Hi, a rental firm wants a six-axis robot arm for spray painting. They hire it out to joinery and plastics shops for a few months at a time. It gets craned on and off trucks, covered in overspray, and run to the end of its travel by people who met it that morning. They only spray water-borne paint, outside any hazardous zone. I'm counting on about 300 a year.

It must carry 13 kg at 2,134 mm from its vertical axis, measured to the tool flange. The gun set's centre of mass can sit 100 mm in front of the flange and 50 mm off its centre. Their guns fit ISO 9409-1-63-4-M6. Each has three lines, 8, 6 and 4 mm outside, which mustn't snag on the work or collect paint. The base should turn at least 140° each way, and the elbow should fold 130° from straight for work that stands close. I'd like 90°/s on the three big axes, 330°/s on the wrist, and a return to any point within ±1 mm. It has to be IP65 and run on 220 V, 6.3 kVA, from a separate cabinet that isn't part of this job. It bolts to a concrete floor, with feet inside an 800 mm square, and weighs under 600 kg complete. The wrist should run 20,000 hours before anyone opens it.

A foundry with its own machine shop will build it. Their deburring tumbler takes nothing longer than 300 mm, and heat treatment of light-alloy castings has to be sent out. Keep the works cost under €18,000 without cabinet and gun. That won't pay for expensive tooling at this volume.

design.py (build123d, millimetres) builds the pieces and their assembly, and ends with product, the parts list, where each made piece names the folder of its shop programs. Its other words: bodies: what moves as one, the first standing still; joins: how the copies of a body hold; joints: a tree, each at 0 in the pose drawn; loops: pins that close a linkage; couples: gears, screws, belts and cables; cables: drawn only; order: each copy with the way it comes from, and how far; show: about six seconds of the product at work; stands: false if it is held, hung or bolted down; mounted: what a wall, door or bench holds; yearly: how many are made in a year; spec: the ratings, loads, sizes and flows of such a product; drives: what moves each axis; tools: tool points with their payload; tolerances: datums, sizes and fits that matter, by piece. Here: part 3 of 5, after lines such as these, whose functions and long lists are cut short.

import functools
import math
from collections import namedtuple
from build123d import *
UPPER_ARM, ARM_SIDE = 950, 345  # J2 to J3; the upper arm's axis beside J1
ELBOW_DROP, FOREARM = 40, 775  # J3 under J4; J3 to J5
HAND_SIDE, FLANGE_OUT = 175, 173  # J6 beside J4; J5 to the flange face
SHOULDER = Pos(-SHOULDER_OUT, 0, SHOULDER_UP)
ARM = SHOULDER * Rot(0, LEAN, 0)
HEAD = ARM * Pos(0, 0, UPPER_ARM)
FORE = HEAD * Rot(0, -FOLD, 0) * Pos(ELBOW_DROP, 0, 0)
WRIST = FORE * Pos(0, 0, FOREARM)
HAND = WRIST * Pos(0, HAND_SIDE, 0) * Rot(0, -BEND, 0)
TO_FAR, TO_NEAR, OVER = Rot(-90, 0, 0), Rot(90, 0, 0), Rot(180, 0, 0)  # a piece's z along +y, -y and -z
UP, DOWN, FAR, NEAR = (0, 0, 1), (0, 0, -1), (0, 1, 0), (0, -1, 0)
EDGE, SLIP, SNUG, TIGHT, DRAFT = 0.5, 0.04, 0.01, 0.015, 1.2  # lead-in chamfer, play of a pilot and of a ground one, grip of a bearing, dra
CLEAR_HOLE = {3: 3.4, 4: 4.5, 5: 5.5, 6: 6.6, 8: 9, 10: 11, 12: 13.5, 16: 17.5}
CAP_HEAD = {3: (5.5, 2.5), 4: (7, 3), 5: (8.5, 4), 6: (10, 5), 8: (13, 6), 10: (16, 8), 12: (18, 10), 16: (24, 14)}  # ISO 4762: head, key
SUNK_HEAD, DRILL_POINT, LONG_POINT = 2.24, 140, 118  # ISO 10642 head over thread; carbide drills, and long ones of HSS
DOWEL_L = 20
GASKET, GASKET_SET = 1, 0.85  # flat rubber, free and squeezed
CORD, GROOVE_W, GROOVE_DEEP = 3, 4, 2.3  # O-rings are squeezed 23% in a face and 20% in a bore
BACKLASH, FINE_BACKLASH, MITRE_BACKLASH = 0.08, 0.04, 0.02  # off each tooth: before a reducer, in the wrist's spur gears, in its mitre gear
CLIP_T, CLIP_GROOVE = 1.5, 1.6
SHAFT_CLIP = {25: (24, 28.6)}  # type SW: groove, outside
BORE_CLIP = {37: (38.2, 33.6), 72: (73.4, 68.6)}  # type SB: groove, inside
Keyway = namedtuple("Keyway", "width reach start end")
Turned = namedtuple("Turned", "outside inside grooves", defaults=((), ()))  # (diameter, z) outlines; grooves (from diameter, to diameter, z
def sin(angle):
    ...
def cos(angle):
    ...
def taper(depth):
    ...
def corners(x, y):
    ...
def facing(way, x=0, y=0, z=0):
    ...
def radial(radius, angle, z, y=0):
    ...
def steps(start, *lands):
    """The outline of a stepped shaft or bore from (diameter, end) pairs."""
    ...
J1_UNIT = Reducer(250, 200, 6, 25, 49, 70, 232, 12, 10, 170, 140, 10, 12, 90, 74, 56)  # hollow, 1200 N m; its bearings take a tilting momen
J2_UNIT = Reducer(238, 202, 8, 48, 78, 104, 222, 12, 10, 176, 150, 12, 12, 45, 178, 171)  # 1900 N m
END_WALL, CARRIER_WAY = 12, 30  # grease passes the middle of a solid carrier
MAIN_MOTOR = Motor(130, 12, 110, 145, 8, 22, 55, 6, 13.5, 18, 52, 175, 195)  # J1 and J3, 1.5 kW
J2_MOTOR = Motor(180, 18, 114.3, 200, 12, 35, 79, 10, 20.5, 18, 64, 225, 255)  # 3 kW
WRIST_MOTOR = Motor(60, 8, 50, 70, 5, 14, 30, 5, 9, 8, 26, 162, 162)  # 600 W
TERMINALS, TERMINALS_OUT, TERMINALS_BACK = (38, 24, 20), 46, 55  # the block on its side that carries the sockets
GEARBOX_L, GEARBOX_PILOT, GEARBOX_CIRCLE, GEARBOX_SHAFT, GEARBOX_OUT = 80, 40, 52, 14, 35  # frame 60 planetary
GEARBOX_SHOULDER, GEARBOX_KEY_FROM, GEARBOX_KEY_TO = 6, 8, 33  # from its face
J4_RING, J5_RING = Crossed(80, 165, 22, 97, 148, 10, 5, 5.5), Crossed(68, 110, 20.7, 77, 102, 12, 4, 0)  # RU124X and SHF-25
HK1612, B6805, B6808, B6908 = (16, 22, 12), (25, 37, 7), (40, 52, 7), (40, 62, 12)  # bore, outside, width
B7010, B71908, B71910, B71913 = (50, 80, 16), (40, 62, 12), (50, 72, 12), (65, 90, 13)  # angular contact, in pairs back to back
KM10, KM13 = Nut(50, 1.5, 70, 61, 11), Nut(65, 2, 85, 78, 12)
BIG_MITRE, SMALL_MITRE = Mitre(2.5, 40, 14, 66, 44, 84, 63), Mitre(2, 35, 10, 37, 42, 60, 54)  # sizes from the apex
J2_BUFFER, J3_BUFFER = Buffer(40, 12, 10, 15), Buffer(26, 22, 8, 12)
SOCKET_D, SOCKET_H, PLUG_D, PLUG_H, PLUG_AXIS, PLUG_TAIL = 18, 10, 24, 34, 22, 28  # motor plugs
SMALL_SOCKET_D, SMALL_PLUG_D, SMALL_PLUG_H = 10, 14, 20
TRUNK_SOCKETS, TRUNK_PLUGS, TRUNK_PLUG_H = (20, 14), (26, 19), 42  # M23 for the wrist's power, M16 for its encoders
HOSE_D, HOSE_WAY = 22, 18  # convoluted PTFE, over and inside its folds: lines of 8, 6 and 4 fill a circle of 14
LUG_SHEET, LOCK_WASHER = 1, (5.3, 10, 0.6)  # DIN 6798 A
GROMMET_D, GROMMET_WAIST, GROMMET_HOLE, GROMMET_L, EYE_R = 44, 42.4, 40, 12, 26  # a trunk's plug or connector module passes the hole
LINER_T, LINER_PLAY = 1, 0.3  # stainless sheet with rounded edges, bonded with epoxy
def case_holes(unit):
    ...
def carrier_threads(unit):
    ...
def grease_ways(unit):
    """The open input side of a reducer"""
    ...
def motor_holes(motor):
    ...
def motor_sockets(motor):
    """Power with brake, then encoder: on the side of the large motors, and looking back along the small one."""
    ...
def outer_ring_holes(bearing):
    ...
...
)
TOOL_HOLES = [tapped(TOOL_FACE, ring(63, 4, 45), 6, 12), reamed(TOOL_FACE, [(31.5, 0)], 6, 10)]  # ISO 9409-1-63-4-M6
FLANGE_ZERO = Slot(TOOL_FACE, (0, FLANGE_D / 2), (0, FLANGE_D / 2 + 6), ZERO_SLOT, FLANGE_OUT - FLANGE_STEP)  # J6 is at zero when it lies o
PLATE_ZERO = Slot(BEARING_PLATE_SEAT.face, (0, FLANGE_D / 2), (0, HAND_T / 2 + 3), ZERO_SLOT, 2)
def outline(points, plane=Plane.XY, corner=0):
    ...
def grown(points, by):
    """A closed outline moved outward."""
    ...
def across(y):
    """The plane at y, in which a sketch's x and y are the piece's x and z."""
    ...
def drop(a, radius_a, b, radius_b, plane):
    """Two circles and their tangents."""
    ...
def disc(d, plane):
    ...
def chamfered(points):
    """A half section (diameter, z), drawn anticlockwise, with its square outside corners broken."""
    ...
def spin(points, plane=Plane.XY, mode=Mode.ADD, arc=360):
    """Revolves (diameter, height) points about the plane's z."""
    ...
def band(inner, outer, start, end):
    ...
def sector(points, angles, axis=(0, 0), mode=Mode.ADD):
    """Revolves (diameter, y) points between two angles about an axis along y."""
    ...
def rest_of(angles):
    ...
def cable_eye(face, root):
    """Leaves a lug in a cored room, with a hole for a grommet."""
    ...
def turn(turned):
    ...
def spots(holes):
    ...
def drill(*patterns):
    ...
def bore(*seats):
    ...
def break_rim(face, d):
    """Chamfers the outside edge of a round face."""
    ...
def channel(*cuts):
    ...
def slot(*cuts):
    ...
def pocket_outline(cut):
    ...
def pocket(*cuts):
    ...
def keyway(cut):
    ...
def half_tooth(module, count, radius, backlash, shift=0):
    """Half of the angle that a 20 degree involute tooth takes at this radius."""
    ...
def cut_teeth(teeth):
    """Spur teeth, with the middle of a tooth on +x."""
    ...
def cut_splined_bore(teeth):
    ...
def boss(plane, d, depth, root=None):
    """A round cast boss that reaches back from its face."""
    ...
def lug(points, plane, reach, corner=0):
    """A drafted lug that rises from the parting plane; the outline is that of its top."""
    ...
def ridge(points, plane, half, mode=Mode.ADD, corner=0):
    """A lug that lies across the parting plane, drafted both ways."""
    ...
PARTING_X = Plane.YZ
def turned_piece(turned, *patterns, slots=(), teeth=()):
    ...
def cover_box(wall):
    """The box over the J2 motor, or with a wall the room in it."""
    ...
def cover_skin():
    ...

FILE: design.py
def make_motor_cover():
    with BuildPart() as cover:
        add(cover_skin())
        add(cover_box(COVER_WALL), mode=Mode.SUBTRACT)
        drill(COVER_HOLES)
    return cover.part


def flat_piece(shape, thickness, windows=(), patterns=()):
    with BuildPart() as piece:
        extrude(shape, thickness, UP)
        for window in windows:
            extrude(window, thickness, UP, mode=Mode.SUBTRACT)
        for holes in patterns:
            with Locations(*spots(holes)):
                Hole(holes.d / 2)
    return piece.part


def make_cover_gasket():
    return flat_piece(drop((0, 0), BARREL_R, (TAIL_OUT, 0), TAIL_R, Plane.XY), GASKET, [outline(grown(COVER_OUTLINE, 2), corner=12)], [COVER_HOLES])


def make_connector_plate():
    return flat_piece(outline(ROOF_OUTLINE, corner=6), ROOF_PLATE_T, [outline(corners(CONNECTOR_CUTOUT[0] / 2, CONNECTOR_CUTOUT[1] / 2), facing(UP, x=CONNECTOR_AT), 4)], [ROOF_HOLES, CONNECTOR_HOLES, EARTH_STUD])


def make_roof_gasket():
    window = [((x - ROOF.origin.X) / cos(ROOF_SLOPE), y) for x, y in ROOF_WINDOW]
    return flat_piece(outline(ROOF_OUTLINE, corner=6), GASKET, [outline(window, corner=8)], [ROOF_HOLES])


def make_port_cover():
    return turned_piece(PORT_COVER, *PORT_COVER_HOLES)


def loop_liner(liner):
    """A smooth wall for a cable loop to roll on."""
    outside = liner.bore + 2 * LINER_T
    with BuildPart() as shell:
        spin(band(liner.bore, outside, 0, liner.ring))
        spin(band(liner.bore, outside, liner.ring, liner.length), Plane.XY.rotated((0, 0, 180 - liner.arc / 2)), arc=liner.arc)
    return shell.part


def make_j2_inner_liner():
    return loop_liner(J2_LINERS[0])


def make_j2_outer_liner():
    return loop_liner(J2_LINERS[1])


def make_j3_inner_liner():
    return loop_liner(J3_LINERS[0])


def make_j3_outer_liner():
    return loop_liner(J3_LINERS[1])


def make_j2_input_shaft():
    with BuildPart() as shaft:
        turn(J2_INPUT)
        keyway(J2_INPUT_KEYWAY)
        slot(J2_INPUT_KEY)
        drill(J2_INPUT_THREAD)
    return shaft.part


# ================================================================ upper arm
J_AXIS = facing(FAR)
NECK_AXIS = facing(UP, y=ARM_SIDE)


def foot_barrel(wall=0):
    side = [Vector(0, y, wall - r) for r, y in FOOT_ROWS]
    ends = [side[-1], Vector(0, side[-1].Y), Vector(0, side[0].Y), side[0]]
    return Solid.revolve(Face(Wire([Edge.make_spline(side), *(Edge.make_line(a, b) for a, b in zip(ends, ends[1:]))])), 360, Axis.Y)


@functools.cache
def foot_skin():
    with BuildPart() as foot:
        add(foot_barrel())
        spin(band(0, 2 * NECK_R, 0, TUBE_FROM), NECK_AXIS.rotated((0, 0, -90)))
        fillet(foot.edges(Select.NEW), NECK_BLEND)
        split(bisect_by=facing(FAR, y=FOOT_FROM))
        split(bisect_by=facing(NEAR, y=FOOT_END))
        sides = [(x, reach, FOOT_FROM + 2.5 + taper(abs(x)), FOOT_FROM + 4 + PAD_L - taper(abs(x))) for x, reach in PAD_ROWS]
        loft([outline([(near, -reach), (far, -reach), (far, 22 - BARREL_R), (near, 22 - BARREL_R)], PARTING_X.offset(x)) for x, reach, near, far in sides], ruled=True)
        out, z, height, y, length = FOOT_MARK
        lug([(y + u, z + v) for u, v in corners(length / 2, height / 2)], PARTING_X, -out, 4)
        # The dog that meets the J2 buffers
        low, high, root = BARREL_R + 6, STOP_R + J2_BUFFER.d / 2, ARM_SIDE - NECK_R + 12
        ridge([(STOP_Y + 2, low), (root, low), (root, TUBE_FROM - 8), (TURRET_END - 6, high), (STOP_Y + 2, high)], PARTING_X, STOP_R * sin(DOG_ANGLE))
    return foot.part


@functools.cache
def foot_room():
    """The cored rooms on both sides of the web, and the neck."""
    with BuildPart() as room:
        add(foot_barrel(FOOT_WALL + 1))
        split(bisect_by=facing(FAR, y=FOOT_FROM))
        split(bisect_by=facing(NEAR, y=FOOT_END - 22))
        spin([(0, 60), (2 * NECK_R - 2 * FOOT_WALL, 60), (2 * NECK_R - 2 * FOOT_WALL, TUBE_FROM - NECK_FLANGE - 12), (2 * NECK_R - 2 * FOOT_WALL - 24, TUBE_FROM - NECK_FLANGE), (NECK_MOUTH, TUBE_FROM - NECK_FLANGE), (NECK_MOUTH, TUBE_FROM), (0, TUBE_FROM)], NECK_AXIS.rotated((0, 0, -90)))
        spin([(0, J2_FACE - 6), (J2_UNIT.carrier + 20, J2_FACE - 6), (J2_UNIT.carrier + 32, J2_FACE + 3), (2 * BARREL_R - 6, J2_FACE + 3), (2 * BARREL_R - 6, J2_FACE + FOOT_WEB - 5), (FOOT_MOUTH + 10, J2_FACE + FOOT_WEB - 5), (FOOT_MOUTH - 6, J2_FACE + FOOT_WEB), (0, J2_FACE + FOOT_WEB)], J_AXIS.rotated((0, 90, 0)), Mode.SUBTRACT)
        spin(band(0, FOOT_MOUTH - 6, FOOT_END - 24, FOOT_END), J_AXIS)
        spin(band(0, FOOT_RELIEF, FOOT_FROM + 10, J2_FACE + 2), J_AXIS)
    return room.part


def make_arm_foot():
    with BuildPart() as foot:
        add(foot_skin())
        add(foot_room(), mode=Mode.SUBTRACT)
        bore(FOOT_NECK_SEAT, FOOT_RIM_SEAT, FOOT_PILOT, FOOT_END_SEAT)
        channel(J2_CARRIER_GROOVE)
        drill(FOOT_HOLES, J2_GREASE, FOOT_COVER_THREADS, FOOT_TUBE_THREADS, FOOT_DOWEL, BRIDGE_THREADS, FOOT_VENT, MARK_THREADS, FOOT_ZERO)
    return foot.part


@functools.cache
def tube_skin():
    with BuildPart() as tube:
        spigot = TUBE_SPIGOT - SLIP
        lands = steps(EDGE - SPIGOT_L, (spigot, 0), (2 * NECK_R, TUBE_FLANGE), (2 * TUBE_R, TUBE_L - TUBE_FLANGE), (2 * NECK_R, TUBE_L), (spigot, TUBE_L + SPIGOT_L - EDGE))
        spin([(0, -SPIGOT_L), (spigot - 2 * EDGE, -SPIGOT_L), *lands, (spigot - 2 * EDGE, TUBE_L + SPIGOT_L), (0, TUBE_L + SPIGOT_L)])
        lug(corners(HATCH_W / 2, HATCH_L / 2), HATCH_FACE.offset(-16), 16, HATCH_CORNER)
        extrude(outline(corners(HATCH_W / 2, HATCH_L / 2 + 1), HATCH_FACE), 6, NEAR, mode=Mode.SUBTRACT)
    return tube.part


@functools.cache
def tube_room():
    with BuildPart() as room:
        spin(band(0, 2 * (TUBE_R - TUBE_WALL), -SPIGOT_L, TUBE_L + SPIGOT_L))
        extrude(outline(corners(HATCH_W / 2 - 3, HATCH_L / 2 - 3), HATCH_FACE, HATCH_CORNER), HATCH_PAD, FAR, mode=Mode.SUBTRACT)
    return room.part


def make_arm_tube():
    with BuildPart() as tube:
        add(tube_skin())
        add(tube_room(), mode=Mode.SUBTRACT)
        pocket(*BOARD_POCKETS)
        channel(*TUBE_GROOVES)
        slot(*TUBE_DOWELS)
        drill(*TUBE_HOLES, HATCH_THREADS, BOARD_THREADS)
    return tube.part


def hatch_outline():
    return outline(corners(HATCH_W / 2, HATCH_L / 2), corner=HATCH_CORNER)


def make_hatch():
    return flat_piece(hatch_outline(), HATCH_T, patterns=[HATCH_HOLES])


def make_hatch_gasket():
    return flat_piece(hatch_outline(), GASKET, [pocket_outline(BOARD_POCKETS[0]._replace(face=Plane.XY))], [HATCH_HOLES])


def make_battery_board():
    return flat_piece(outline(corners(BOARD_W / 2, BOARD_L / 2), corner=4), BOARD_T, patterns=[BOARD_HOLES, CELL_PEGS])


def make_cable_bridge():
    return flat_piece(outline(BRIDGE_OUTLINE, corner=3), BRIDGE_T, [disc(GROMMET_HOLE, Plane.XY)], [BRIDGE_HOLES])

@functools.cache
def head_skin():
    with BuildPart() as head:
        spin(band(0, 2 * HEAD_R, J3_FACE, HEAD_END), J_AXIS.rotated((0, -90, 0)))
        spin(band(0, 2 * NECK_R, HEAD_NECK, 0), NECK_AXIS.rotated((0, 0, 90)))
        fillet(head.edges(Select.NEW), NECK_BLEND)
        split(bisect_by=facing(FAR, y=HEAD_FROM))
        spin(band(0, J3_BOSS, J3_SEAT_Y, HEAD_FROM), J_AXIS.rotated((0, -90, 0)))
        # The pad for the zero slot
        ridge([(HEAD_FROM + 1, -ZERO_PAD[1]), (HEAD_FROM + 16, -ZERO_PAD[1]), (HEAD_FROM + 16, 4 - HEAD_R), (HEAD_FROM + 1, 4 - HEAD_R)], PARTING_X, ZERO_PAD[0])
        # The dog that meets the J3 buffers
        low, high = J3_STOP_R - 14, J3_STOP_R + 14
        ridge([(J3_DOG_Y, low), (HEAD_FROM + 4, low), (HEAD_FROM + 4, HEAD_R - 4), (HEAD_FROM + 70, HEAD_R - 4), (HEAD_FROM + 24, high), (J3_DOG_Y, high)], PARTING_X, J3_DOG / 2)
    return head.part


def j3_motor_pad(more=0):
    return outline(corners(J3_MOTOR_PAD / 2 + more, J3_MOTOR_PAD / 2 + more), J3_MOTOR_SEAT.face, 10)


@functools.cache
def head_room():
    """The motor's room, the neck and the ring for the cable loop."""
    with BuildPart() as room:
        inside, neck = 2 * (HEAD_R - HEAD_WALL), 2 * (NECK_R - HEAD_WALL)
        spin([(0, J3_SEAT_Y), (inside, J3_SEAT_Y), (inside, HEAD_END - HEAD_RIM - 12), (HEAD_MOUTH - 6, HEAD_END - HEAD_RIM), (HEAD_MOUTH - 6, HEAD_END), (0, HEAD_END)], J_AXIS.rotated((0, -90, 0)))
        spin([(0, HEAD_NECK), (NECK_MOUTH + 30, HEAD_NECK), (NECK_MOUTH + 30, HEAD_NECK + NECK_FLANGE), (neck - 20, HEAD_NECK + NECK_FLANGE), (neck, HEAD_NECK + NECK_FLANGE + 10), (neck, -10), (0, -10)], NECK_AXIS.rotated((0, 0, 90)))
        # The reducer's boss with the motor's pad, the web that carries it, the outer liner's land, and the eye
        spin([(0, J3_SEAT_Y), *steps(J3_SEAT_Y, (J3_BOSS, J3_LOOP_FLOOR), (J3_BOSS - 4, J3_MOTOR_Y - 2)), (0, J3_MOTOR_Y - 2)], J_AXIS.rotated((0, -90, 0)), Mode.SUBTRACT)
        extrude(j3_motor_pad(), 3, NEAR, mode=Mode.SUBTRACT)
        sector(band(J3_BOSS - 6, 2 * HEAD_R - 6, J3_LOOP_FLOOR, J3_WEB_TO), rest_of(J3_OPEN), mode=Mode.SUBTRACT)
        spin(band(J3_LOOP_OUTER, 2 * HEAD_R - 6, HEAD_FROM, J3_LOOP_FLOOR), J_AXIS.rotated((0, -90, 0)), Mode.SUBTRACT)
        cable_eye(J3_EYE, (EYE_R, 0))
    return room.part


def make_arm_head():
    with BuildPart() as head:
        add(head_skin())
        add(head_room(), mode=Mode.SUBTRACT)
        bore(HEAD_NECK_SEAT, J3_SEAT, J3_MOTOR_SEAT, HEAD_END_SEAT)
        spin(band(J3_BOSS + 2, HEAD_RIM_SEAT.steps[0][0], -HEAD_RIM_SEAT.steps[0][1], 0), HEAD_RIM_SEAT.face, Mode.SUBTRACT)
        slot(HEAD_ZERO)
        drill(HEAD_COVER_THREADS, HEAD_TUBE_THREADS, HEAD_DOWEL, J3_CASE_THREADS, J3_MOTOR_THREADS, J3_GREASE_WAY, HEAD_VENT)
        drill(J3_GREASE)
    return head.part


def make_foot_cap():
    return turned_piece(FOOT_CAP, cap_holes(FOOT_COVER_SPOTS), slots=cap_notches(FOOT_COVER_SPOTS))


def make_head_cap():
    return turned_piece(HEAD_CAP, cap_holes(HEAD_COVER_SPOTS), slots=cap_notches(HEAD_COVER_SPOTS))


# ================================================================ elbow
def elbow_section(z, bottom, top, near, far, widest, above, below, behind):
    """Four quarters of a full oval, which lean in from the parting plane y = 0."""
    halves = []
    for depth, upper, lower in ((-near, above, below), (far, behind, behind)):
        points = []
        for k in range(17):
            reach, power = (top - widest, upper) if k <= 8 else (widest - bottom, lower)
            u, v = cos(k * 11.25), sin(k * 11.25)
            size = (abs(u) ** power + abs(v) ** power) ** (-1 / power)
            lean = taper(abs(depth) * v * size) * min(1, power - 2)
            points.append(Vector(widest + (reach - lean) * u * size, depth * v * size, z))
        halves.append(Edge.make_spline(points, parameters=list(range(17))))
    return Face(Wire(halves))


@functools.cache
def elbow_form(wall=0):
    """The flowing form that the housing and its plate share, or with a wall the room in it."""
    rows = [(row, wall) for row in ELBOW_FLARE] + [((z, *ELBOW_BOX), wall) for z in range(72, ELBOW_BACK + ELBOW_ROUND + 10, -33)]
    rows += [((ELBOW_BACK + ELBOW_ROUND - (ELBOW_ROUND - wall) * sin(a), *ELBOW_BOX), ELBOW_ROUND - (ELBOW_ROUND - wall) * cos(a)) for a in (8, 28, 48, 66, 82)]
    with BuildPart() as form:
        loft([elbow_section(z, bottom + less, top - less, near - less, far - less, *shape) for (z, bottom, top, near, far, *shape), less in rows])
    return form.part


def rear_outline(rim=REAR_RIM, plane=Plane.XY):
    return outline(grown(REAR_WINDOW, rim), plane, REAR_CORNER + rim)


def elbow_skin(stock=0):
    with BuildPart() as shell:
        add(elbow_form())
        split(bisect_by=facing(NEAR, y=ELBOW_SPLIT + stock))
        split(bisect_by=facing(DOWN, z=NECK_END))
        split(bisect_by=facing(UP, z=REAR_FACE.origin.Z))
        extrude(rear_outline(plane=REAR_FACE.offset(stock)), REAR_FLANGE + stock, UP)
        boss(NECK_PORTS[0].face, 26, 12, 72)
        lug([(-MARK_W / 2, NECK_END - MARK_L), (MARK_W / 2, NECK_END - MARK_L), (MARK_W / 2, NECK_END - 1), (-MARK_W / 2, NECK_END - 1)], across(-100), MARK_OUT - 100, 3)
        lug([(x - CHIN_OUT + 16, z + CHIN_Z) for x, z in corners(16, CHIN_L / 2)], across(0), CHIN_SIDE, 3)
        boss(GLAND_FACE, GLAND_BOSS, 10, GLAND_BOSS + 10)
    return shell.part


@functools.cache
def elbow_room():
    """The cored room, with its flanges, windows and screw posts."""
    with BuildPart() as room:
        add(elbow_form(ELBOW_WALL))
        split(bisect_by=facing(NEAR, y=ELBOW_SPLIT - ELBOW_RIM))
        split(bisect_by=facing(DOWN, z=NECK_END - NECK_DEPTH))
        split(bisect_by=facing(UP, z=REAR_FACE.origin.Z + REAR_FLANGE))
        extrude(pocket_outline(ELBOW_WINDOW._replace(face=ELBOW_WINDOW.face.offset(5))), ELBOW_RIM + 9, NEAR)
        extrude(rear_outline(0, REAR_FACE.offset(5)), REAR_FLANGE + 6, UP)
        for x, z in REAR_POSTS:
            extrude(disc(2 * POST_R, facing(FAR, x, ELBOW_SPLIT - REAR_POST_L, z)), 2 * REAR_POST_L, mode=Mode.SUBTRACT)
        for port, reach in zip(NECK_PORTS, PORT_REACH):
            extrude(disc(30, port.face), reach - PORT_PAD, -port.face.z_dir, mode=Mode.SUBTRACT)
        for x, z in POSTS:
            extrude(disc(2 * POST_R, facing(FAR, x, -150, z)), 300, mode=Mode.SUBTRACT)
        extrude(disc(GLAND_BOSS - 6, GLAND_FACE), GLAND_THREAD.depth, -GLAND_FACE.z_dir, mode=Mode.SUBTRACT)
    return room.part


def make_elbow_housing():
    with BuildPart() as shell:
        add(elbow_skin())
        add(elbow_room(), mode=Mode.SUBTRACT)
        bore(NECK_SEAT, NECK_LEAD_IN)
        slot(NECK_MARK, ELBOW_DOWEL_SLOT)
        drill(POST_BORES)
        drill(ELBOW_HOLES, ELBOW_THREADS, ELBOW_DOWEL, NECK_THREADS, GLAND_THREAD, REAR_THREADS, *NECK_PORTS)
    return shell.part


def make_rear_cover():
    return flat_piece(rear_outline(), REAR_COVER_T, patterns=[REAR_HOLES])


def make_rear_gasket():
    return flat_piece(rear_outline(), GASKET, [rear_outline(0)], [REAR_HOLES])


def elbow_plate_skin(stock=0):
    start, end = ELBOW_SPLIT, HEAD_FROM - SEAM + stock
    with BuildPart() as plate:
        add(elbow_form())
        split(bisect_by=facing(FAR, y=start))
        split(bisect_by=facing(NEAR, y=J3_FACE))
        split(bisect_by=facing(UP, y=start, z=ELBOW_BACK + 0.6).rotated((DRAFT, 0, 0)))
        split(bisect_by=facing(DOWN, y=start, z=PLATE_NOSE).rotated((-PLATE_BEVEL, 0, 0)))
        axis = facing(FAR, -ELBOW_DROP)
        inside = J3_LOOP_OUTER + 6
        spin([(0, start), (2 * HEAD_R + 2 * taper(end - stock - start), start), (2 * HEAD_R - 2 * taper(stock), end), (inside + 2 * taper(stock), end), (inside - 2 * taper(end - stock - J3_FACE), J3_FACE), (J3_PILOT_RING + 4, J3_FACE), (J3_PILOT_RING + 4 - 0.8 * (5 + stock), J3_FACE + 5 + stock), (0, J3_FACE + 5 + stock)], axis)
        # The boss over the blind thread runs on into the rim
        (x, z), (d, height) = POSTS[1], BLIND_BOSS
        in_rim = (1.1 * (x + ELBOW_DROP) - ELBOW_DROP, 1.1 * z)
        loft([drop((x, z), radius, in_rim, radius, across(y)) for y, radius in ((J3_FACE, d / 2 + 1.5), (J3_FACE + height, d / 2))], ruled=True)
        # Stop block
        block = [(r * sin(a) - ELBOW_DROP, -r * cos(a)) for r, a in ((HEAD_R - 5, J3_STOP_ANGLE), (J3_STOP_R + 16, J3_STOP_ANGLE), (J3_STOP_R + 19, 0), (J3_STOP_R + 16, -J3_STOP_ANGLE), (HEAD_R - 5, -J3_STOP_ANGLE), (HEAD_R - 4, 0))]
        lug(block, across(start), start - PLATE_LUG_Y)
        width, reach = J3_MARK
        for angle in J3_MARKS:
            lug([(u * cos(angle) + v * sin(angle) - ELBOW_DROP, v * cos(angle) - u * sin(angle)) for u, v in ((-width / 2, HEAD_R - 5), (width / 2, HEAD_R - 5), (width / 2, reach), (-width / 2, reach))], across(start), start - PLATE_LUG_Y)
    return plate.part


def spot_faced(buffer):
    return buffer._replace(face=buffer.face.offset(1), bore=J3_BUFFER.d + 2, bore_depth=1, thread=buffer.thread + 1, depth=buffer.depth + 1)


@functools.cache
def elbow_seal_line(out=0):
    """Round the housing's window, and inside its four screws."""
    by, posts = ELBOW_SEAL_OUT + out, POSTS + REAR_POSTS
    window = outline(corners(ELBOW_WINDOW.width / 2 + by, ELBOW_WINDOW.length / 2 + by), facing(UP, ELBOW_WINDOW.face.origin.X, ELBOW_WINDOW.face.origin.Z), ELBOW_WINDOW.corner + by)
    window = (window - [disc(2 * (POST_R - by), facing(UP, x, z).rotated((0, 0, 180 * (x < 0)))) for x, z in posts]).face()
    nicks = [v for v in window.vertices() if min(math.dist((v.X, v.Y), post) for post in posts) < POST_R - by + 0.01]
    return PLATE_NEAR * window.fillet_2d(3 + by, nicks).outer_wire()


def make_elbow_plate():
    with BuildPart() as plate:
        add(elbow_plate_skin())
        bore(J3_PILOT)
        channel(J3_CARRIER_GROOVE)
        extrude(Face(elbow_seal_line(GROOVE_W / 2), [elbow_seal_line(-GROOVE_W / 2)]), GROOVE_DEEP, FAR, mode=Mode.SUBTRACT)
        drill(*map(spot_faced, J3_BUFFERS))
        slot(ELBOW_ZERO)
        drill(*ELBOW_PLATE_THREADS, REAR_POST_HOLES, ELBOW_PLATE_DOWELS, ELBOW_PLATE_HOLES, ELBOW_GROMMET, JUNCTION_THREADS, J3_DRAIN_WAY)
        drill(J3_DRAIN)
    return plate.part


# ================================================================ wrist drive and forearm
def make_gear_case():
    with BuildPart() as case:
        turn(GEAR_CASE)
        bore(*PINION_SEATS, *PINION_ROOMS)
        channel(CASE_GROOVE)
        drill(CASE_HOLES, CASE_RING_THREADS, CASE_THREADS, CASE_DOWELS, CASE_SUMP)
        drill(*CASE_PORTS)
    return case.part


def make_motor_plate():
    with BuildPart() as plate:
        turn(MOTOR_PLATE)
        bore(*GEARBOX_SEATS)
        drill(MOTOR_PLATE_HOLES, MOTOR_PLATE_DOWELS, *UNIT_THREADS)
    return plate.part


def unit_outline(z):
    reach = UNIT_SPOTS[1][1] + 7 - UNIT_W / 2
    return drop((0, -reach), UNIT_W / 2, (0, reach), UNIT_W / 2, facing(UP, z=z))


def make_gearbox_flange():
    top = MOTOR_FACE + UNIT_SPIGOT_L
    with BuildPart() as flange:
        extrude(unit_outline(GEARBOX_FACE), UNIT_T, UP)
        spin([(0, MOTOR_FACE), (UNIT_SPIGOT - SLIP, MOTOR_FACE), (UNIT_SPIGOT - SLIP, top - EDGE), (UNIT_SPIGOT - SLIP - 2 * EDGE, top), (0, top)])
        bore(UNIT_SEAT)
        drill(UNIT_HOLES, GEARBOX_HOLES)
    return flange.part


def wrist_pinion_piece(teeth):
    with BuildPart() as pinion:
        turn(wrist_pinion(teeth))
        keyway(PINION_KEYWAY)
        cut_teeth(teeth)
    return pinion.part


def make_j4_pinion():
    return wrist_pinion_piece(PINIONS[0])


def make_j5_pinion():
    return wrist_pinion_piece(PINIONS[1])


def make_j6_pinion():
    return wrist_pinion_piece(PINIONS[2])


def make_j4_gear():
    with BuildPart() as gear:
        turn(J4_GEAR)
        drill(J4_GEAR_HOLES)
        cut_teeth(WHEELS[0])
    return gear.part


def make_j5_gear():
    return turned_piece(J5_GEAR, teeth=[WHEELS[1], J5_GEAR_SPLINE])


def make_j6_gear():
    return turned_piece(J6_GEAR, teeth=[WHEELS[2], J6_GEAR_SPLINE])


def make_hose_guide():
    return turned_piece(HOSE_GUIDE)


def make_j5_spacer():
    return turned_piece(J5_SPACER)


def make_forearm_hub():
    return turned_piece(HUB, HUB_HOLES, HUB_ACCESS, *HUB_THREADS, slots=[HUB_MARK])


def make_forearm_collar():
    return turned_piece(COLLAR, COLLAR_HOLES, *COLLAR_RADIALS, slots=[COLLAR_MARK])


def drive_tube(tube, count, length):
    with BuildPart() as shaft:
        turn(tube_blank(tube, length))
        for teeth in tube_splines(count, length):
            cut_splined_bore(teeth)
    return shaft.part


def make_forearm_tube():
    lands = steps(EDGE, (FOREARM_SPIGOT, SPIGOT_TO), (FOREARM_D, FOREARM_L - SPIGOT_TO), (FOREARM_SPIGOT, FOREARM_L - EDGE))
    with BuildPart() as tube:
        spin([(FOREARM_BORE, 0), (FOREARM_SPIGOT - 2 * EDGE, 0), *lands, (FOREARM_SPIGOT - 2 * EDGE, FOREARM_L), (FOREARM_BORE, FOREARM_L)])
        bore(*FOREARM_ENDS)
        drill(*FOREARM_THREADS)
    return tube.part


def make_j5_drive_tube():
    return drive_tube(J5_TUBE, J5_SPLINE, J5_TUBE_L)


def make_j6_drive_tube():
    return drive_tube(J6_TUBE, J6_SPLINE, J6_TUBE_L)


# ================================================================ wrist and hand
def wrist_form(wall=0):
    """A cylinder with a rounded nose and a slanted near side; with a wall, the room in it."""
    radius = WRIST_R - wall
    near = [LID_FACE.from_local_coords((along, 0, 0)) for along in (-220, LID_TO)]
    cheeks = grown([*((p.Y, p.Z) for p in near), *WRIST_CHEEKS, (WRIST_CHEEKS[-1][0], near[0].Z)], -wall - taper(WRIST_R + 5))
    with BuildPart() as form:
        spin(band(0, 2 * radius, WRIST_WEB if wall else WRIST_FROM, WRIST_TIP - wall), Plane.XY.rotated((0, 0, 90)))
        fillet(form.edges().group_by(Axis.Z)[-1], WRIST_NOSE - wall)
        ridge(cheeks, PARTING_X, WRIST_R + 5, Mode.INTERSECT, CHEEK_ROUND - wall)
    return form.part


@functools.cache
def wrist_skin():
    with BuildPart() as wrist:
        add(wrist_form())
        spin([(0, 40), (2 * WRIST_BOSS_R + 36, 40), (2 * WRIST_BOSS_R, WRIST_BOSS_TO), (0, WRIST_BOSS_TO)], J_AXIS.rotated((0, 90, 0)))
        boss(LID_FACE, LID_D + 2, 16, LID_D + 4)
    return wrist.part


@functools.cache
def wrist_room():
    with BuildPart() as room:
        add(wrist_form(WRIST_WALL))
        spin(band(0, 2 * WRIST_BOSS_R + 6, WRIST_SIDE, WRIST_BOSS_TO), J_AXIS, Mode.SUBTRACT)
        spin(band(0, 114, 0, WRIST_SIDE), J_AXIS)
        spin(band(0, LID_D - 2, -LID_SEAT.steps[0][1], 0), LID_FACE, Mode.SUBTRACT)
    return room.part


def make_wrist_housing():
    with BuildPart() as wrist:
        add(wrist_skin())
        add(wrist_room(), mode=Mode.SUBTRACT)
        bore(WRIST_SEAT, CARRIER_LEAD_IN, J5_SEAT, LID_SEAT)
        break_rim(WRIST_SEAT.face, 2 * WRIST_R)
        break_rim(J5_SEAT.face, 2 * WRIST_BOSS_R)
        slot(WRIST_ZERO)
        drill(CARRIER_THREADS, J5_RING_THREADS, LID_THREADS, *WRIST_RADIALS)
    return wrist.part


def make_wrist_cover():
    return turned_piece(WRIST_LID, lid_holes(LID_SPOTS))


def make_bearing_carrier():
    return turned_piece(CARRIER, CARRIER_HOLES)

def make_j5_hub():
    return turned_piece(J5_HUB, J5_HUB_HOLES, teeth=[J5_HUB_SPLINE])


def make_j6_hub():
    return turned_piece(J6_HUB, teeth=[NOSE_SPLINE, J6_HUB_SPLINE])


def make_j5_spindle():
    return turned_piece(J5_SPINDLE, J5_SPINDLE_HOLES)


def make_idler_shaft():
    return turned_piece(IDLER, teeth=[NOSE_SPLINE, IDLER_SPLINE])


def make_j5_shim():
    notches = [drop(spot, CLEAR_HOLE[J5_RING.screw] / 2, (1.2 * spot[0], 1.2 * spot[1]), CLEAR_HOLE[J5_RING.screw] / 2, Plane.XY) for spot in MITRE_SPOTS]
    return flat_piece(disc(BIG_MITRE.hub - 0.6, Plane.XY), SHIM_T, [disc(SHIM_BORE, Plane.XY), *notches])


def make_preload_ring():
    return flat_piece(disc(PRELOAD_RING[1], Plane.XY), SHIM_T, [disc(PRELOAD_RING[0], Plane.XY)])


def make_idler_shim():
    return flat_piece(disc(IDLER_SHIM[1], Plane.XY), SHIM_T, [disc(IDLER_SHIM[0], Plane.XY)])


def make_bell_nut():
    mouth, throat = ((d / 2, z) for d, z in BELL_ENDS)
    with BuildPart() as nut:
        turn(BELL_NUT)
        with BuildSketch(Plane.XZ) as bell:
            with BuildLine():
                RadiusArc(mouth, throat, BELL_R)
                Polyline(throat, (0, throat[1]), (0, mouth[1]), mouth)
            make_face()
        revolve(bell.sketch, Axis.Z, mode=Mode.SUBTRACT)
        drill(BELL_HOLES)
    return nut.part


def make_mitre_spacer():
    return turned_piece(MITRE_SPACER)


def make_seal_ring():
    return turned_piece(SEAL_RING)


def hand_outline(wall=0, plane=Plane.XY):
    """Two flats and two crowned sides."""
    x, crown = HAND_W / 2 - wall, HAND_CROWN - wall
    y = math.sqrt(crown**2 - x**2) - HAND_CROWN + HAND_T / 2
    sides = [Edge.make_three_point_arc((x, way * y), (0, way * (HAND_T / 2 - wall)), (-x, way * y)) for way in (1, -1)]
    shape = Face(Wire([*sides, *(Edge.make_line((u, y), (u, -y)) for u in (x, -x))]))
    return plane * shape.fillet_2d(HAND_EDGE, shape.vertices())


def hand_form(wall, end):
    radius, middle = HAND_W / 2 + 0.5 - wall, HAND_W / 2 + 0.5 - HAND_TOP
    with BuildPart() as form:
        extrude(hand_outline(wall, facing(UP, z=end)), end + HAND_TOP + 5, DOWN)
        extrude(drop((0, middle), radius, (0, 300), radius, across(HAND_T)), 2 * HAND_T, NEAR, mode=Mode.INTERSECT)
    return form.part


@functools.cache
def hand_skin():
    with BuildPart() as hand:
        add(hand_form(0, HAND_TO))
        spin([(0, 0), (TRACK_SEAT, 0), (TRACK_SEAT, -HAND_TRACK), (HAND_COLLAR, -HAND_TRACK), (HAND_COLLAR, -HAND_CHEEK - HAND_WALL), (0, -HAND_CHEEK - HAND_WALL)], HAND_PILOT.face)
        boss(HAND_LID_SEAT.face, HAND_LID_D + 2, 12)
        boss(HAND_GREASE.face, GREASE_BOSS, 2 * GREASE_RISE, 2 * GREASE_BOSS)
    return hand.part


@functools.cache
def hand_room():
    with BuildPart() as room:
        add(hand_form(HAND_WALL, HAND_ROOM_TO))
        for seat, depth in ((HAND_PILOT, HAND_CHEEK + HAND_WALL), (HAND_LID_SEAT, 14)):
            spin(band(0, HAND_LID_D - 4, -depth, 0), seat.face, Mode.SUBTRACT)
    return room.part


def make_hand_housing():
    with BuildPart() as hand:
        add(hand_skin())
        add(hand_room(), mode=Mode.SUBTRACT)
        bore(HAND_SEAT, HAND_PILOT, HAND_LID_SEAT)
        channel(HAND_RELIEF, HAND_GROOVE)
        slot(HAND_ZERO)
        drill(*HAND_THREADS, HAND_HOLES, HAND_GREASE)
    return hand.part


def make_hand_cover():
    return turned_piece(HAND_LID, lid_holes(HAND_LID_SPOTS))


def make_bearing_plate():
    with BuildPart() as plate:
        extrude(hand_outline(plane=facing(UP, z=HAND_TO)), BEARING_PLATE_T, UP)
        chamfer(plate.edges().filter_by(Plane.XY), EDGE)
        spin(band(0, B7010[1] - SLIP, J6_STACK_TO, HAND_TO))
        bore(BEARING_PLATE_SEAT)
        slot(PLATE_ZERO)
        drill(BEARING_PLATE_HOLES)
    return plate.part


def make_bearing_spacer():
    return turned_piece(SPACER, *SPACER_HOLES)


def make_tool_flange():
    return turned_piece(TOOL_FLANGE, *TOOL_HOLES, slots=[FLANGE_ZERO], teeth=[NOSE_SPLINE])


def make_hose_sleeve():
    return turned_piece(HOSE_SLEEVE)


# ================================================================ bought parts
RUN = 0.06  # play between the parts of a bought unit


def hex_socket(key, top, depth):
    with BuildSketch(facing(UP, z=top)) as socket:
        RegularPolygon(key / 2, 6, major_radius=False)
    extrude(socket.sketch, depth, DOWN, mode=Mode.SUBTRACT)


@functools.cache
def screw(standard, size, length):
    """ISO 4762 cap screw, ISO 10642 countersunk screw or ISO 4026 set screw."""
    head, key = CAP_HEAD[size]
    point = min(0.6, 0.12 * size)
    shank = [(0, -length), (size - 2 * point, -length), (size, point - length)]
    with BuildPart() as piece:
        if standard == "ISO4762":
            spin([*shank, (size, 0), (head, 0), (head, 0.9 * size), (head - 0.18 * size, size), (0, size)])
            hex_socket(key, size, 0.55 * size)
        elif standard == "ISO10642":
            spin([*shank, (size, (1 - SUNK_HEAD) * size / 2), (SUNK_HEAD * size, 0), (0, 0)])
            hex_socket(0.625 * size, 0, 0.44 * size)
        else:
            spin([*shank, (size, 0), (0, 0)])
            hex_socket(size / 2, 0, 0.39 * length)
    return piece.part


@functools.cache
def dowel(d, length):
    with BuildPart() as pin:
        Cylinder(d / 2, length, align=(Align.CENTER, Align.CENTER, Align.MIN))
        chamfer(pin.edges().filter_by(GeomType.CIRCLE), d / 10)
    return pin.part


def o_ring(bore, cord):
    with BuildPart() as rubber:
        Torus((bore + cord) / 2, cord / 2)
    return rubber.part


@functools.cache
def parallel_key(width, height, length):
    with BuildPart() as key:
        with BuildSketch():
            SlotOverall(length, width)
        extrude(amount=height)
    return key.part


def shaft_key(d, width, top, start, end):
    """The key that comes fitted in a unit's shaft, which points along -z."""
    extrude(drop((width / 2 - end, 0), width / 2 - 0.01, (-width / 2 - start, 0), width / 2 - 0.01, radial(d / 4, 0, 0)), top - d / 4, (1, 0, 0))


def keyed_socket(d, width, top, start, end):
    spin(band(0, d, start, end), mode=Mode.SUBTRACT)
    keyway(Keyway(width, top + 0.3, start, end))


@functools.cache
def circlip(inside, outside):
    with BuildPart() as clip:
        spin(band(inside, outside, 0, CLIP_T), arc=340)
    return clip.part


def shaft_clip(d):
    return circlip(*SHAFT_CLIP[d])


def bore_clip(d):
    return circlip(*BORE_CLIP[d][::-1])


@functools.cache
def needle_bearing(bore, outside, width):
    """A drawn cup; its bore is the circle inside the needles."""
    return plain_bush(bore + RUN / 2, outside, width)


def inner_ring(bore, middle, width, *patterns):
    return turned_piece(Turned(steps(0, (middle - 1, width / 4), (middle + 2, 3 * width / 4), (middle - 1, width)), steps(0, (bore, width))), *patterns)


def outer_ring(middle, outside, width, *patterns):
    return turned_piece(Turned(steps(0, (outside, width)), steps(0, (middle + 1, width / 4 - RUN / 2), (middle + 2 + RUN, 3 * width / 4 + RUN / 2), (middle + 1, width))), *patterns)


@functools.cache
def ball_inner(bore, outside, width):
    return inner_ring(bore, (bore + outside) / 2, width)


@functools.cache
def ball_outer(bore, outside, width):
    return outer_ring((bore + outside) / 2, outside, width)


def crossed_inner(bearing, holes):
    return inner_ring(bearing.bore, (bearing.inner_circle + bearing.outer_circle) / 2, bearing.width, holes)


def crossed_outer(bearing):
    return outer_ring((bearing.inner_circle + bearing.outer_circle) / 2, bearing.outside, bearing.width, outer_ring_holes(bearing))


def lip_seal(bore, outside, width):
    with BuildPart() as seal:
        spin([(bore + 3, 0), (outside - 1, 0), (outside, 0.5), (outside, width), (outside - 4, width), (outside - 4, 2), (bore + 6, 2), (bore + 4, width - 1), (bore + 1, width - 1), (bore, width - 2), (bore, width - 3)])
    return seal.part


def face_seal(seat):
    """A ring in the seat, whose lip crosses the seam and runs on the face opposite."""
    d, depth = seat.steps[0]
    with BuildPart() as seal:
        spin([(d - 6, -depth), (d, -depth), (d, 0.4), (d + 8, SEAM - 0.6), (d + 8, SEAM), (d + 2, SEAM), (d - 6, 0)])
    return seal.part


@functools.cache
def buffer(size):
    with BuildPart() as rubber:
        spin([(0, -size.length), (size.stud, -size.length), (size.stud, 0), (size.d, 0), (size.d, size.height - 3), (size.d - 6, size.height), (0, size.height)])
    return rubber.part


@functools.cache
def grommet(*ways):
    with BuildPart() as bush:
        spin([(0, -GROMMET_L), (GROMMET_HOLE - 1, -GROMMET_L), (GROMMET_WAIST, 3 - GROMMET_L), (GROMMET_WAIST, 0), (GROMMET_D, 0), (GROMMET_D, 2), (0, 2)])
        for x, y, d in ways:
            with Locations((x, y)):
                Hole(d / 2)
    return bush.part


def plain_bush(bore, outside, length):
    return turned_piece(Turned(steps(0, (outside, length)), steps(0, (bore, length))))


def web_grommet(bore, outside, wall=4, web=2):
    """A hub round the cable and a rim in the hole, joined by a web."""
    with BuildPart() as bush:
        spin([(bore, 0), (outside - 2, 0), (outside, 2), (outside, GROMMET_L), (outside - 2 * wall, GROMMET_L), (outside - 2 * wall, web), (bore + 2 * wall, web), (bore + 2 * wall, GROMMET_L), (bore, GROMMET_L)])
    return bush.part


def elbow_cord():
    line = Pos(0, GROOVE_DEEP - CORD / 2, 0) * elbow_seal_line()
    with BuildPart() as cord:
        sweep(disc(CORD, Plane(line @ 0, z_dir=line % 0)), line)
    return cord.part


def clinch_stud():
    """M5 x 12, from its flush head."""
    with BuildPart() as pin:
        spin([(0, 0), (5, 0), (5, 11.4), (3.8, 12), (0, 12)])
    return pin.part


def earth_nut():
    """ISO 4032 M5."""
    with BuildPart() as nut:
        with BuildSketch():
            RegularPolygon(4, 6, major_radius=False)
            Circle(2.5, mode=Mode.SUBTRACT)
        extrude(amount=4.7)
        spin([(0, 0), (8, 0), (9.4, 0.5), (9.4, 4.2), (8, 4.7), (0, 4.7)], mode=Mode.INTERSECT)
    return nut.part


@functools.cache
def eye_bolt():
    """DIN 580 M20."""
    with BuildPart() as bolt:
        spin([(0, -30), (18, -30), (20, -29), (20, 0), (40, 0), (40, 6), (24, 14), (0, 14)])
        with Locations(across(0).location * Pos(0, 36)):
            Torus(28, 8)
    return bolt.part


@functools.cache
def locknut(size):
    """DIN 981, with the face that meets the bearing on top."""
    with BuildPart() as nut:
        spin([(size.bore, 0), (size.outside, 0), (size.outside, size.width - 3), (size.face, size.width), (size.bore, size.width)])
        with PolarLocations(size.outside / 2, 4):
            Box(5, 6, 3 * size.width, mode=Mode.SUBTRACT)
    return nut.part


def hose_fitting():
    with BuildPart() as fitting:
        spin([(HOSE_D + 1, -10), (GLAND_THREAD.tap, -10), (GLAND_THREAD.tap, 0), (34, 0), (34, 15), (30, 18), (HOSE_D + 1, 18)])
        with BuildSketch() as hexagon:
            RegularPolygon(18, 6, major_radius=False)
            Circle(16, mode=Mode.SUBTRACT)
        extrude(hexagon.sketch, 7)
    return fitting.part


def ring_terminal():
    return flat_piece(drop((0, 0), 5, (0, 14), 3, Plane.XY), LUG_SHEET, [disc(CLEAR_HOLE[5], Plane.XY)])


@functools.cache
def washer(bore, outside, thickness):
    return flat_piece(disc(outside, Plane.XY), thickness, [disc(bore, Plane.XY)])


def junction_box():
    with BuildPart() as box:
        extrude(outline(corners(JUNCTION[0] / 2, JUNCTION[1] / 2), corner=4), JUNCTION[2], UP)
        for d, socket in zip(TRUNK_SOCKETS, JUNCTION_SOCKETS):
            spin(band(0, d, -1, SOCKET_H), socket)
        drill(JUNCTION_HOLES)
    return box.part


# Cycloidal reducers: z from the carrier's face toward the input
def spigot_groove(unit):
    return (unit.spigot + 1, unit.spigot - 1.6 * CORD, unit.flange_to + 6, unit.flange_to + 10)


def reducer_case(unit):
    wall = unit.length - END_WALL
    outside = steps(unit.case_from, (unit.spigot - SLIP, unit.flange_from), (unit.outside, unit.flange_to), (unit.spigot - SLIP, unit.length))
    inside = steps(unit.case_from, (unit.carrier + RUN, unit.case_from + 6), (unit.carrier + 10 + RUN, wall - 7), (unit.carrier + RUN, wall), (unit.hub + RUN, wall + 3), (unit.hub + 8 + RUN, wall + 9), (unit.hub + RUN, unit.length))
    return turned_piece(Turned(outside, inside, [spigot_groove(unit)]), case_holes(unit), grease_ways(unit))


def reducer_carrier(unit):
    wall = unit.length - END_WALL
    outside = steps(0, (unit.carrier - SLIP, unit.case_from + 6 + RUN), (unit.carrier + 10, wall - 7 - RUN), (unit.carrier - SLIP, wall - 1))
    inside = steps(0, (J1_HUB_BORE if unit is J1_UNIT else CARRIER_WAY, 29), (unit.hub + 1, wall - 1))
    with BuildPart() as carrier:
        spin(chamfered([*outside, *inside[::-1]]))
        drill(carrier_threads(unit))
    return carrier.part


def reducer_input(unit, *socket):
    wall = unit.length - END_WALL
    lands = [(unit.hub, wall + 3 + RUN), (unit.hub + 8, wall + 9 - RUN), (unit.hub, unit.hub_to)]
    with BuildPart() as hub:
        if socket:
            turn(Turned(steps(30, *lands)))
            keyed_socket(*socket, unit.hub_to - 43, unit.hub_to)
        else:
            turn(Turned(steps(30, *lands, (J1_HUB_PILOT - SLIP, unit.hub_to + 8)), steps(30, (J1_HUB_BORE, unit.hub_to + 8))))
            drill(J1_HUB_THREADS)
    return hub.part


def reducer_o_ring(unit):
    return o_ring(round(spigot_groove(unit)[1]), CORD)


# Servo motors and planetary gearboxes: z from the flange toward the back
def frame_section(square, relief, z):
    """A square frame whose corners are cut back for the screws."""
    a, b = square / 2, square / 2 - relief
    return outline([(a, b), (b, a), (-b, a), (-a, b), (-a, -b), (-b, -a), (b, -a), (a, -b)], facing(UP, z=z))


def rotor_outline(motor, play):
    core = round(0.58 * motor.square)
    return [(motor.shaft + 3 + play, 0), (motor.shaft + 3 + play, motor.plate - play / 2), (core + play, motor.plate - play / 2), (core + play, 0.7 * motor.body + play / 2), (motor.shaft + play, 0.7 * motor.body + play / 2), (motor.shaft + play, 0.9 * motor.body + play), (0, 0.9 * motor.body + play)]


def socket_size(motor):
    return SMALL_SOCKET_D if motor is WRIST_MOTOR else SOCKET_D


@functools.cache
def stator(motor):
    pilot_length = 3 if motor is WRIST_MOTOR else 6
    relief = motor.square - math.sqrt(2) * (motor.circle - CAP_HEAD[motor.screw][0] - 2) / 2
    with BuildPart() as case:
        extrude(frame_section(motor.square, motor.square / 16, 0), motor.plate, UP)
        extrude(frame_section(motor.square, relief, motor.plate), motor.body - motor.plate, UP)
        spin(chamfered(band(0, motor.pilot - SLIP, -pilot_length, 1)))
        if motor.length > motor.body:
            spin(chamfered(band(0, 0.65 * motor.square, motor.body - 1, motor.length)))
        if motor is WRIST_MOTOR:
            extrude(outline(corners(TERMINALS[0] / 2, TERMINALS[1] / 2), facing(UP, y=TERMINALS[1] / 2 - TERMINALS_OUT, z=motor.length - TERMINALS_BACK), 3), TERMINALS[2], DOWN)
        for socket in motor_sockets(motor):
            spin(band(0, socket_size(motor), -1, SOCKET_H), socket)
        spin([(0, -pilot_length), (motor.shaft + 3 + RUN, -pilot_length), *rotor_outline(motor, RUN)], mode=Mode.SUBTRACT)
        drill(motor_holes(motor))
    return case.part


@functools.cache
def rotor(motor):
    with BuildPart() as shaft:
        spin([(0, -motor.shaft_length), (motor.shaft - 1, -motor.shaft_length), (motor.shaft - 0.01, 0.5 - motor.shaft_length), (motor.shaft - 0.01, 0), *rotor_outline(motor, 0)])
        shaft_key(motor.shaft, motor.key, motor.key_top, motor.key_from, motor.key_to)
    return shaft.part


@functools.cache
def angle_plug():
    with BuildPart() as plug:
        spin([(SOCKET_D, 0), (PLUG_D, 0), (PLUG_D, PLUG_H - 3), (PLUG_D - 6, PLUG_H), (0, PLUG_H), (0, SOCKET_H), (SOCKET_D, SOCKET_H)])
        spin([(0, 0), (18, 0), (18, PLUG_TAIL - 6), (13, PLUG_TAIL), (0, PLUG_TAIL)], facing((1, 0, 0), z=PLUG_AXIS))
    return plug.part


@functools.cache
def straight_plug(socket, d, height):
    with BuildPart() as plug:
        spin([(socket, 0), (d, 0), (d, height - 5), (d - 5, height), (0, height), (0, SOCKET_H), (socket, SOCKET_H)])
    return plug.part


def gearbox_output_outline(play):
    return [(17 + play, -GEARBOX_SHOULDER), (17 + play, 12 - play / 2), (34 + play, 12 - play / 2), (34 + play, 34 + play / 2)]


def gearbox_input_outline(play):
    return [(34 + play, 35 - play / 2), (34 + play, 55 + play / 2), (26 + play, 55 + play / 2), (26 + play, GEARBOX_L - 4)]


@functools.cache
def gearbox_housing():
    with BuildPart() as case:
        extrude(frame_section(WRIST_MOTOR.square, 4, 0), GEARBOX_L, UP)
        spin(chamfered(band(0, GEARBOX_PILOT - SLIP, -5, 1)))
        spin([(0, -GEARBOX_SHOULDER), *gearbox_output_outline(RUN), (30, 34 + RUN / 2), (30, 35 - RUN / 2), *gearbox_input_outline(RUN), (WRIST_MOTOR.pilot, GEARBOX_L - 4), (WRIST_MOTOR.pilot, GEARBOX_L), (0, GEARBOX_L)], mode=Mode.SUBTRACT)
        drill(*GEARBOX_THREADS)
    return case.part


@functools.cache
def gearbox_output():
    with BuildPart() as shaft:
        spin([(0, -GEARBOX_OUT), (GEARBOX_SHAFT - 1, -GEARBOX_OUT), (GEARBOX_SHAFT, 0.5 - GEARBOX_OUT), (GEARBOX_SHAFT, -GEARBOX_SHOULDER), *gearbox_output_outline(0), (0, 34)])
        shaft_key(GEARBOX_SHAFT, WRIST_MOTOR.key, WRIST_MOTOR.key_top, GEARBOX_KEY_FROM, GEARBOX_KEY_TO)
    return shaft.part


@functools.cache
def gearbox_input():
    with BuildPart() as hub:
        spin([(0, 35), *gearbox_input_outline(0), (0, GEARBOX_L - 4)])
        keyed_socket(WRIST_MOTOR.shaft, WRIST_MOTOR.key, WRIST_MOTOR.key_top, GEARBOX_L - WRIST_MOTOR.shaft_length - 1, GEARBOX_L)
    return hub.part


@functools.cache
def mitre_gear(mitre):
    """Straight bevel teeth on a 45 degree cone whose apex is the origin, with the middle of a tooth on +x."""
    pitch, slant = mitre.module * mitre.count / 2, math.sqrt(0.5)
    toe = 1 - mitre.face * slant / pitch
    addendum, dedendum = mitre.module * slant, 1.25 * mitre.module * slant
    crown, root = (2 * (pitch + addendum), pitch - addendum), (2 * (pitch - dedendum), pitch + dedendum)
    inner = toe * (root[0] - 2)
    with BuildPart() as gear:
        spin([(mitre.bore, mitre.recess), (inner, mitre.recess), (inner, toe * (root[1] + 1)), (toe * crown[0], toe * crown[1]), crown, (mitre.hub, 2 * pitch - mitre.hub / 2), (mitre.hub, mitre.back), (mitre.bore, mitre.back)])
        flank = []
        for rise in (-1.25, -0.5, 0.3, 1.2):
            radius, height = pitch + rise * mitre.module * slant, pitch - rise * mitre.module * slant
            half = half_tooth(mitre.module, mitre.count / slant, pitch / slant + rise * mitre.module, MITRE_BACKLASH) / slant
            flank.append((radius, radius * math.radians(180 / mitre.count - half), height))
        gap = [*flank, *((x, -y, z) for x, y, z in flank[::-1])]
        space = Solid.make_loft([Wire.make_polygon([Vector(point) * size for point in gap]) for size in (toe - 0.03, 1.03)], True)
        add([Rot(0, 0, (k + 0.5) * 360 / mitre.count) * space for k in range(mitre.count)], mode=Mode.SUBTRACT)
        if mitre is BIG_MITRE:
            drill(MITRE_THREADS)
        else:
            cut_splined_bore(spline(J6_SPLINE, mitre.recess, mitre.back - mitre.recess))
    return gear.part


# Heavy-duty connector
def lever_pins(x, z):
    for way in (1, -1):
        extrude(disc(LEVER_PIN, facing(FAR, way * x, -CONNECTOR_W / 2 - 5, z)), CONNECTOR_W + 10)


def connector_housing():
    with BuildPart() as housing:
        extrude(outline(corners(CONNECTOR_FOOT / 2, CONNECTOR_W / 2), corner=8), 6, UP)
        extrude(outline(corners(CONNECTOR_L / 2, CONNECTOR_W / 2), corner=5), CONNECTOR_H, UP)
        extrude(outline(corners(CONNECTOR_CUTOUT[0] / 2 - 1, CONNECTOR_CUTOUT[1] / 2 - 1), corner=4), ROOF_PLATE_T, DOWN)
        lever_pins(*LEVER_PINS[0])
        drill(CONNECTOR_THREADS)
    return housing.part


def connector_hood():
    with BuildPart() as hood:
        loft([outline(corners(length / 2, width / 2), facing(UP, z=z), 4) for z, length, width in HOOD_ROWS], ruled=True)
        lever_pins(*LEVER_PINS[1])
    return hood.part


@functools.cache
def connector_lever():
    reach = CONNECTOR_W / 2 + 0.5 + LEVER_T
    with BuildPart() as lever:
        extrude(outline(LEVER_OUTLINE, across(reach)), 2 * reach, NEAR)
        Box(2 * LEVER_BAR, CONNECTOR_W + 1, 200, mode=Mode.SUBTRACT)
        extrude(disc(LEVER_PIN + RUN, facing(FAR, LEVER_PINS[0][0], -reach, LEVER_PINS[0][1])), 2 * reach, mode=Mode.SUBTRACT)
    return lever.part


# ================================================================ where the pieces stand
def up(z):
    return Pos(0, 0, z)


def twist(angle):
    return Rot(0, 0, angle)


def heads(frame, *patterns):
    """The faces that screw heads bear on."""
    return [frame * place * up(-holes.bore_depth) for holes in patterns for place in spots(holes)]


def keyed(frame, seat):
    return frame * seat.face.location * up(-seat.depth)


FLOOR = Pos(0, 0, 0)
STOP_AT = BASE_STOP.face.location
CLAMP_AT = CLAMP_THREADS.face.location
J1_AT = up(J1_FACE)
CENTRE_AT = J1_AT * up(J1_UNIT.hub_to)
J1_MOTOR_AT = J1_MOTOR_SEAT.face.location
J1_ROTOR_AT = J1_MOTOR_AT * twist(180 / J1_PINION_TEETH.count)
J1_PINION_AT = J1_ROTOR_AT * up(-MAIN_MOTOR.shaft_length)
J2_CASE_AT, J2_INPUT_AT, J2_CARRIER_AT = (frame * Pos(0, J2_FACE, 0) * TO_NEAR for frame in (SHOULDER, BOX, ARM))
J2_SHAFT_AT = BOX * Pos(0, INPUT_FROM, 0) * TO_FAR
COVER_AT, ROOF_PLATE_AT = SIDE.location * up(GASKET_SET), ROOF.location * up(GASKET_SET)
PLUG_AT = ROOF_PLATE_AT * Pos(CONNECTOR_AT, 0, ROOF_PLATE_T)
TUBE_AT = ARM * Pos(0, ARM_SIDE, TUBE_FROM)
BRIDGE_AT = ARM * BRIDGE_FACE.location
HATCH_SEAT = TUBE_AT * HATCH_FACE.location
FOOT_CAP_AT, HEAD_CAP_AT = ARM * FOOT_END_SEAT.face.location, HEAD * HEAD_END_SEAT.face.location
J3_CASE_AT, J3_CARRIER_AT = (frame * Pos(0, J3_FACE, 0) * TO_FAR for frame in (HEAD, FORE * J3_IN_ELBOW))
J3_MOTOR_AT = HEAD * J3_MOTOR_SEAT.face.location * twist(90)
JUNCTION_BOX_AT = FORE * JUNCTION_FACE.location
UNITS_AT = [FORE * Pos(x, y, 0) * twist(angle) for (x, y), angle in zip(DRIVE_SPOTS, DRIVE_ANGLES)]
PINIONS_AT = [unit * twist(180 + (180 + angle * wheel.count) / pinion.count) for unit, angle, wheel, pinion in zip(UNITS_AT, DRIVE_ANGLES, WHEELS, PINIONS)]
GEARBOXES_AT, GEARBOX_SHAFTS_AT = ([place * up(GEARBOX_FACE) * OVER for place in places] for places in (UNITS_AT, PINIONS_AT))
WRIST_MOTORS_AT = [place * up(GEARBOX_L) for place in GEARBOXES_AT]

J4_RING_AT, J5_RING_AT = FORE * up(J4_RING_Z), WRIST * TO_FAR * up(J5_RING_Y)
REAR, SIDEWAYS, OUTER = WRIST * OVER, WRIST * TO_FAR, WRIST * Pos(0, HAND_SIDE, 0) * TO_NEAR  # out from the mitres' apexes
WRIST_LID_AT, HAND_LID_AT = WRIST * LID_FACE.location, HAND * HAND_LID_SEAT.face.location
EARTH_AT, EARTH_STUD_AT = spots(EARTH_THREAD)[0] * twist(180), heads(ROOF_PLATE_AT, EARTH_STUD)[0] * OVER
EARTH_LUGS = [EARTH_AT, EARTH_STUD_AT * up(ROOF_PLATE_T)]

J1_PLUGS = [J1_MOTOR_AT * socket.location for socket in motor_sockets(MAIN_MOTOR)]
J2_PLUGS = [SIDE.location * socket.location * twist(180) for socket in motor_sockets(J2_MOTOR)]
J3_PLUGS = [J3_MOTOR_AT * socket.location for socket in motor_sockets(MAIN_MOTOR)]
WRIST_PLUGS = [place * socket.location for place in WRIST_MOTORS_AT for socket in motor_sockets(WRIST_MOTOR)]
J2_GROMMETS = [J2_EYE.location, BRIDGE_AT * up(BRIDGE_T) * twist(180)]
J3_GROMMETS = [HEAD * J3_EYE.location, heads(FORE, ELBOW_GROMMET)[0] * twist(J3_LOOP_OUT)]
J2_LINERS_AT = [SHOULDER * Pos(0, end, 0) * TO_NEAR * twist(sum(J2_OPEN) / 2 - 180) for end in J2_LINER_ENDS]
J3_LINERS_AT = HEAD * Pos(0, J3_LINER_FROM, 0) * TO_FAR * twist(180 - sum(J3_OPEN) / 2)
TRUNK_PLUGS_AT = [JUNCTION_BOX_AT * socket.location for socket in JUNCTION_SOCKETS]
REAR_SEAT = FORE * REAR_FACE.location
J2_BUFFERS_AT, J3_BUFFERS_AT = heads(FLOOR, *J2_BUFFERS), heads(FORE, *J3_BUFFERS)
EYES = heads(FLOOR, *EYE_THREADS)
PINION_BEARINGS = [place * up(CASE_WEB) for place in UNITS_AT]
BEARINGS_71910 = [FORE * up(z) for z in (J5_BEARING_Z, J5_NUT_Z - B71910[2])]
BEARINGS_71913 = [REAR * up(z) for z in (HUB_BEARING, CARRIER_TO - B71913[2])]
BEARINGS_71908 = [SIDEWAYS * up(z) for z in (INNER_FROM, IDLER_TO - B71908[2])]
BEARINGS_6808 = [FORE * up(J6_GEAR_FROM), FORE * up(J6_STEADY_Z), REAR * up(J6_HUB_TO - B6808[2])]
BEARINGS_7010 = [HAND * up(J6_BEARING_Z), HAND * up(J6_STACK_TO - B7010[2])]
BEARING_6908, BEARING_6805 = REAR * up(INNER_FROM), HAND * up(SLEEVE_BEARING_Z)
LOCKNUTS = [HAND * up(NUT_FROM), FORE * up(J5_NUT_Z + KM10.width) * OVER]
HOSE_GUIDES = [FORE * up(J6_GEAR_SPLINE.end), REAR * up(J6_HUB_SPLINE.end)]
FLANGE_AT = HAND * twist(-90)
SMALL_MITRES = [REAR * twist(180), SIDEWAYS, OUTER, FLANGE_AT]
BIG_MITRES = [REAR, SIDEWAYS * twist(HALF_TOOTH)]
CARRIER_WASHERS, PLATE_SEALS = heads(FORE, ELBOW_PLATE_HOLES), heads(FORE, MOTOR_PLATE_HOLES)
GEARBOX_SEALS = [place for unit in UNITS_AT for place in heads(unit, GEARBOX_HOLES)]
DOWELS_8 = [place * up(8.5 - DOWEL_L) for place in (*heads(ARM, FOOT_DOWEL), *heads(HEAD, HEAD_DOWEL), *heads(FORE, ELBOW_PLATE_DOWELS))]
DOWELS_6 = [place * up(3 - CASE_DOWELS.thread) for place in heads(FORE, CASE_DOWELS)]

CAP, SUNK, GRUB = "ISO4762", "ISO10642", "ISO4026"
Screws = namedtuple("Screws", "body standard size length places")
SCREWS = {
    "Base screw": Screws("base", CAP, 16, 45, heads(FLOOR, PLATE_HOLES)),
    "J1 carrier screw": Screws("base", CAP, 12, 35, heads(FLOOR, BASE_HOLES)),
    "Earth screw": Screws("base", CAP, 5, 8, [EARTH_AT * up(LUG_SHEET + LOCK_WASHER[2])]),
    "J1 stop screw": Screws("base", SUNK, 12, 35, heads(STOP_AT, STOP_HOLES)),
    "Clamp screw": Screws("base", CAP, 8, 25, heads(CLAMP_AT, CLAMP_HOLES)),
    "J1 case screw": Screws("turret", CAP, 10, 40, heads(J1_AT, case_holes(J1_UNIT))),
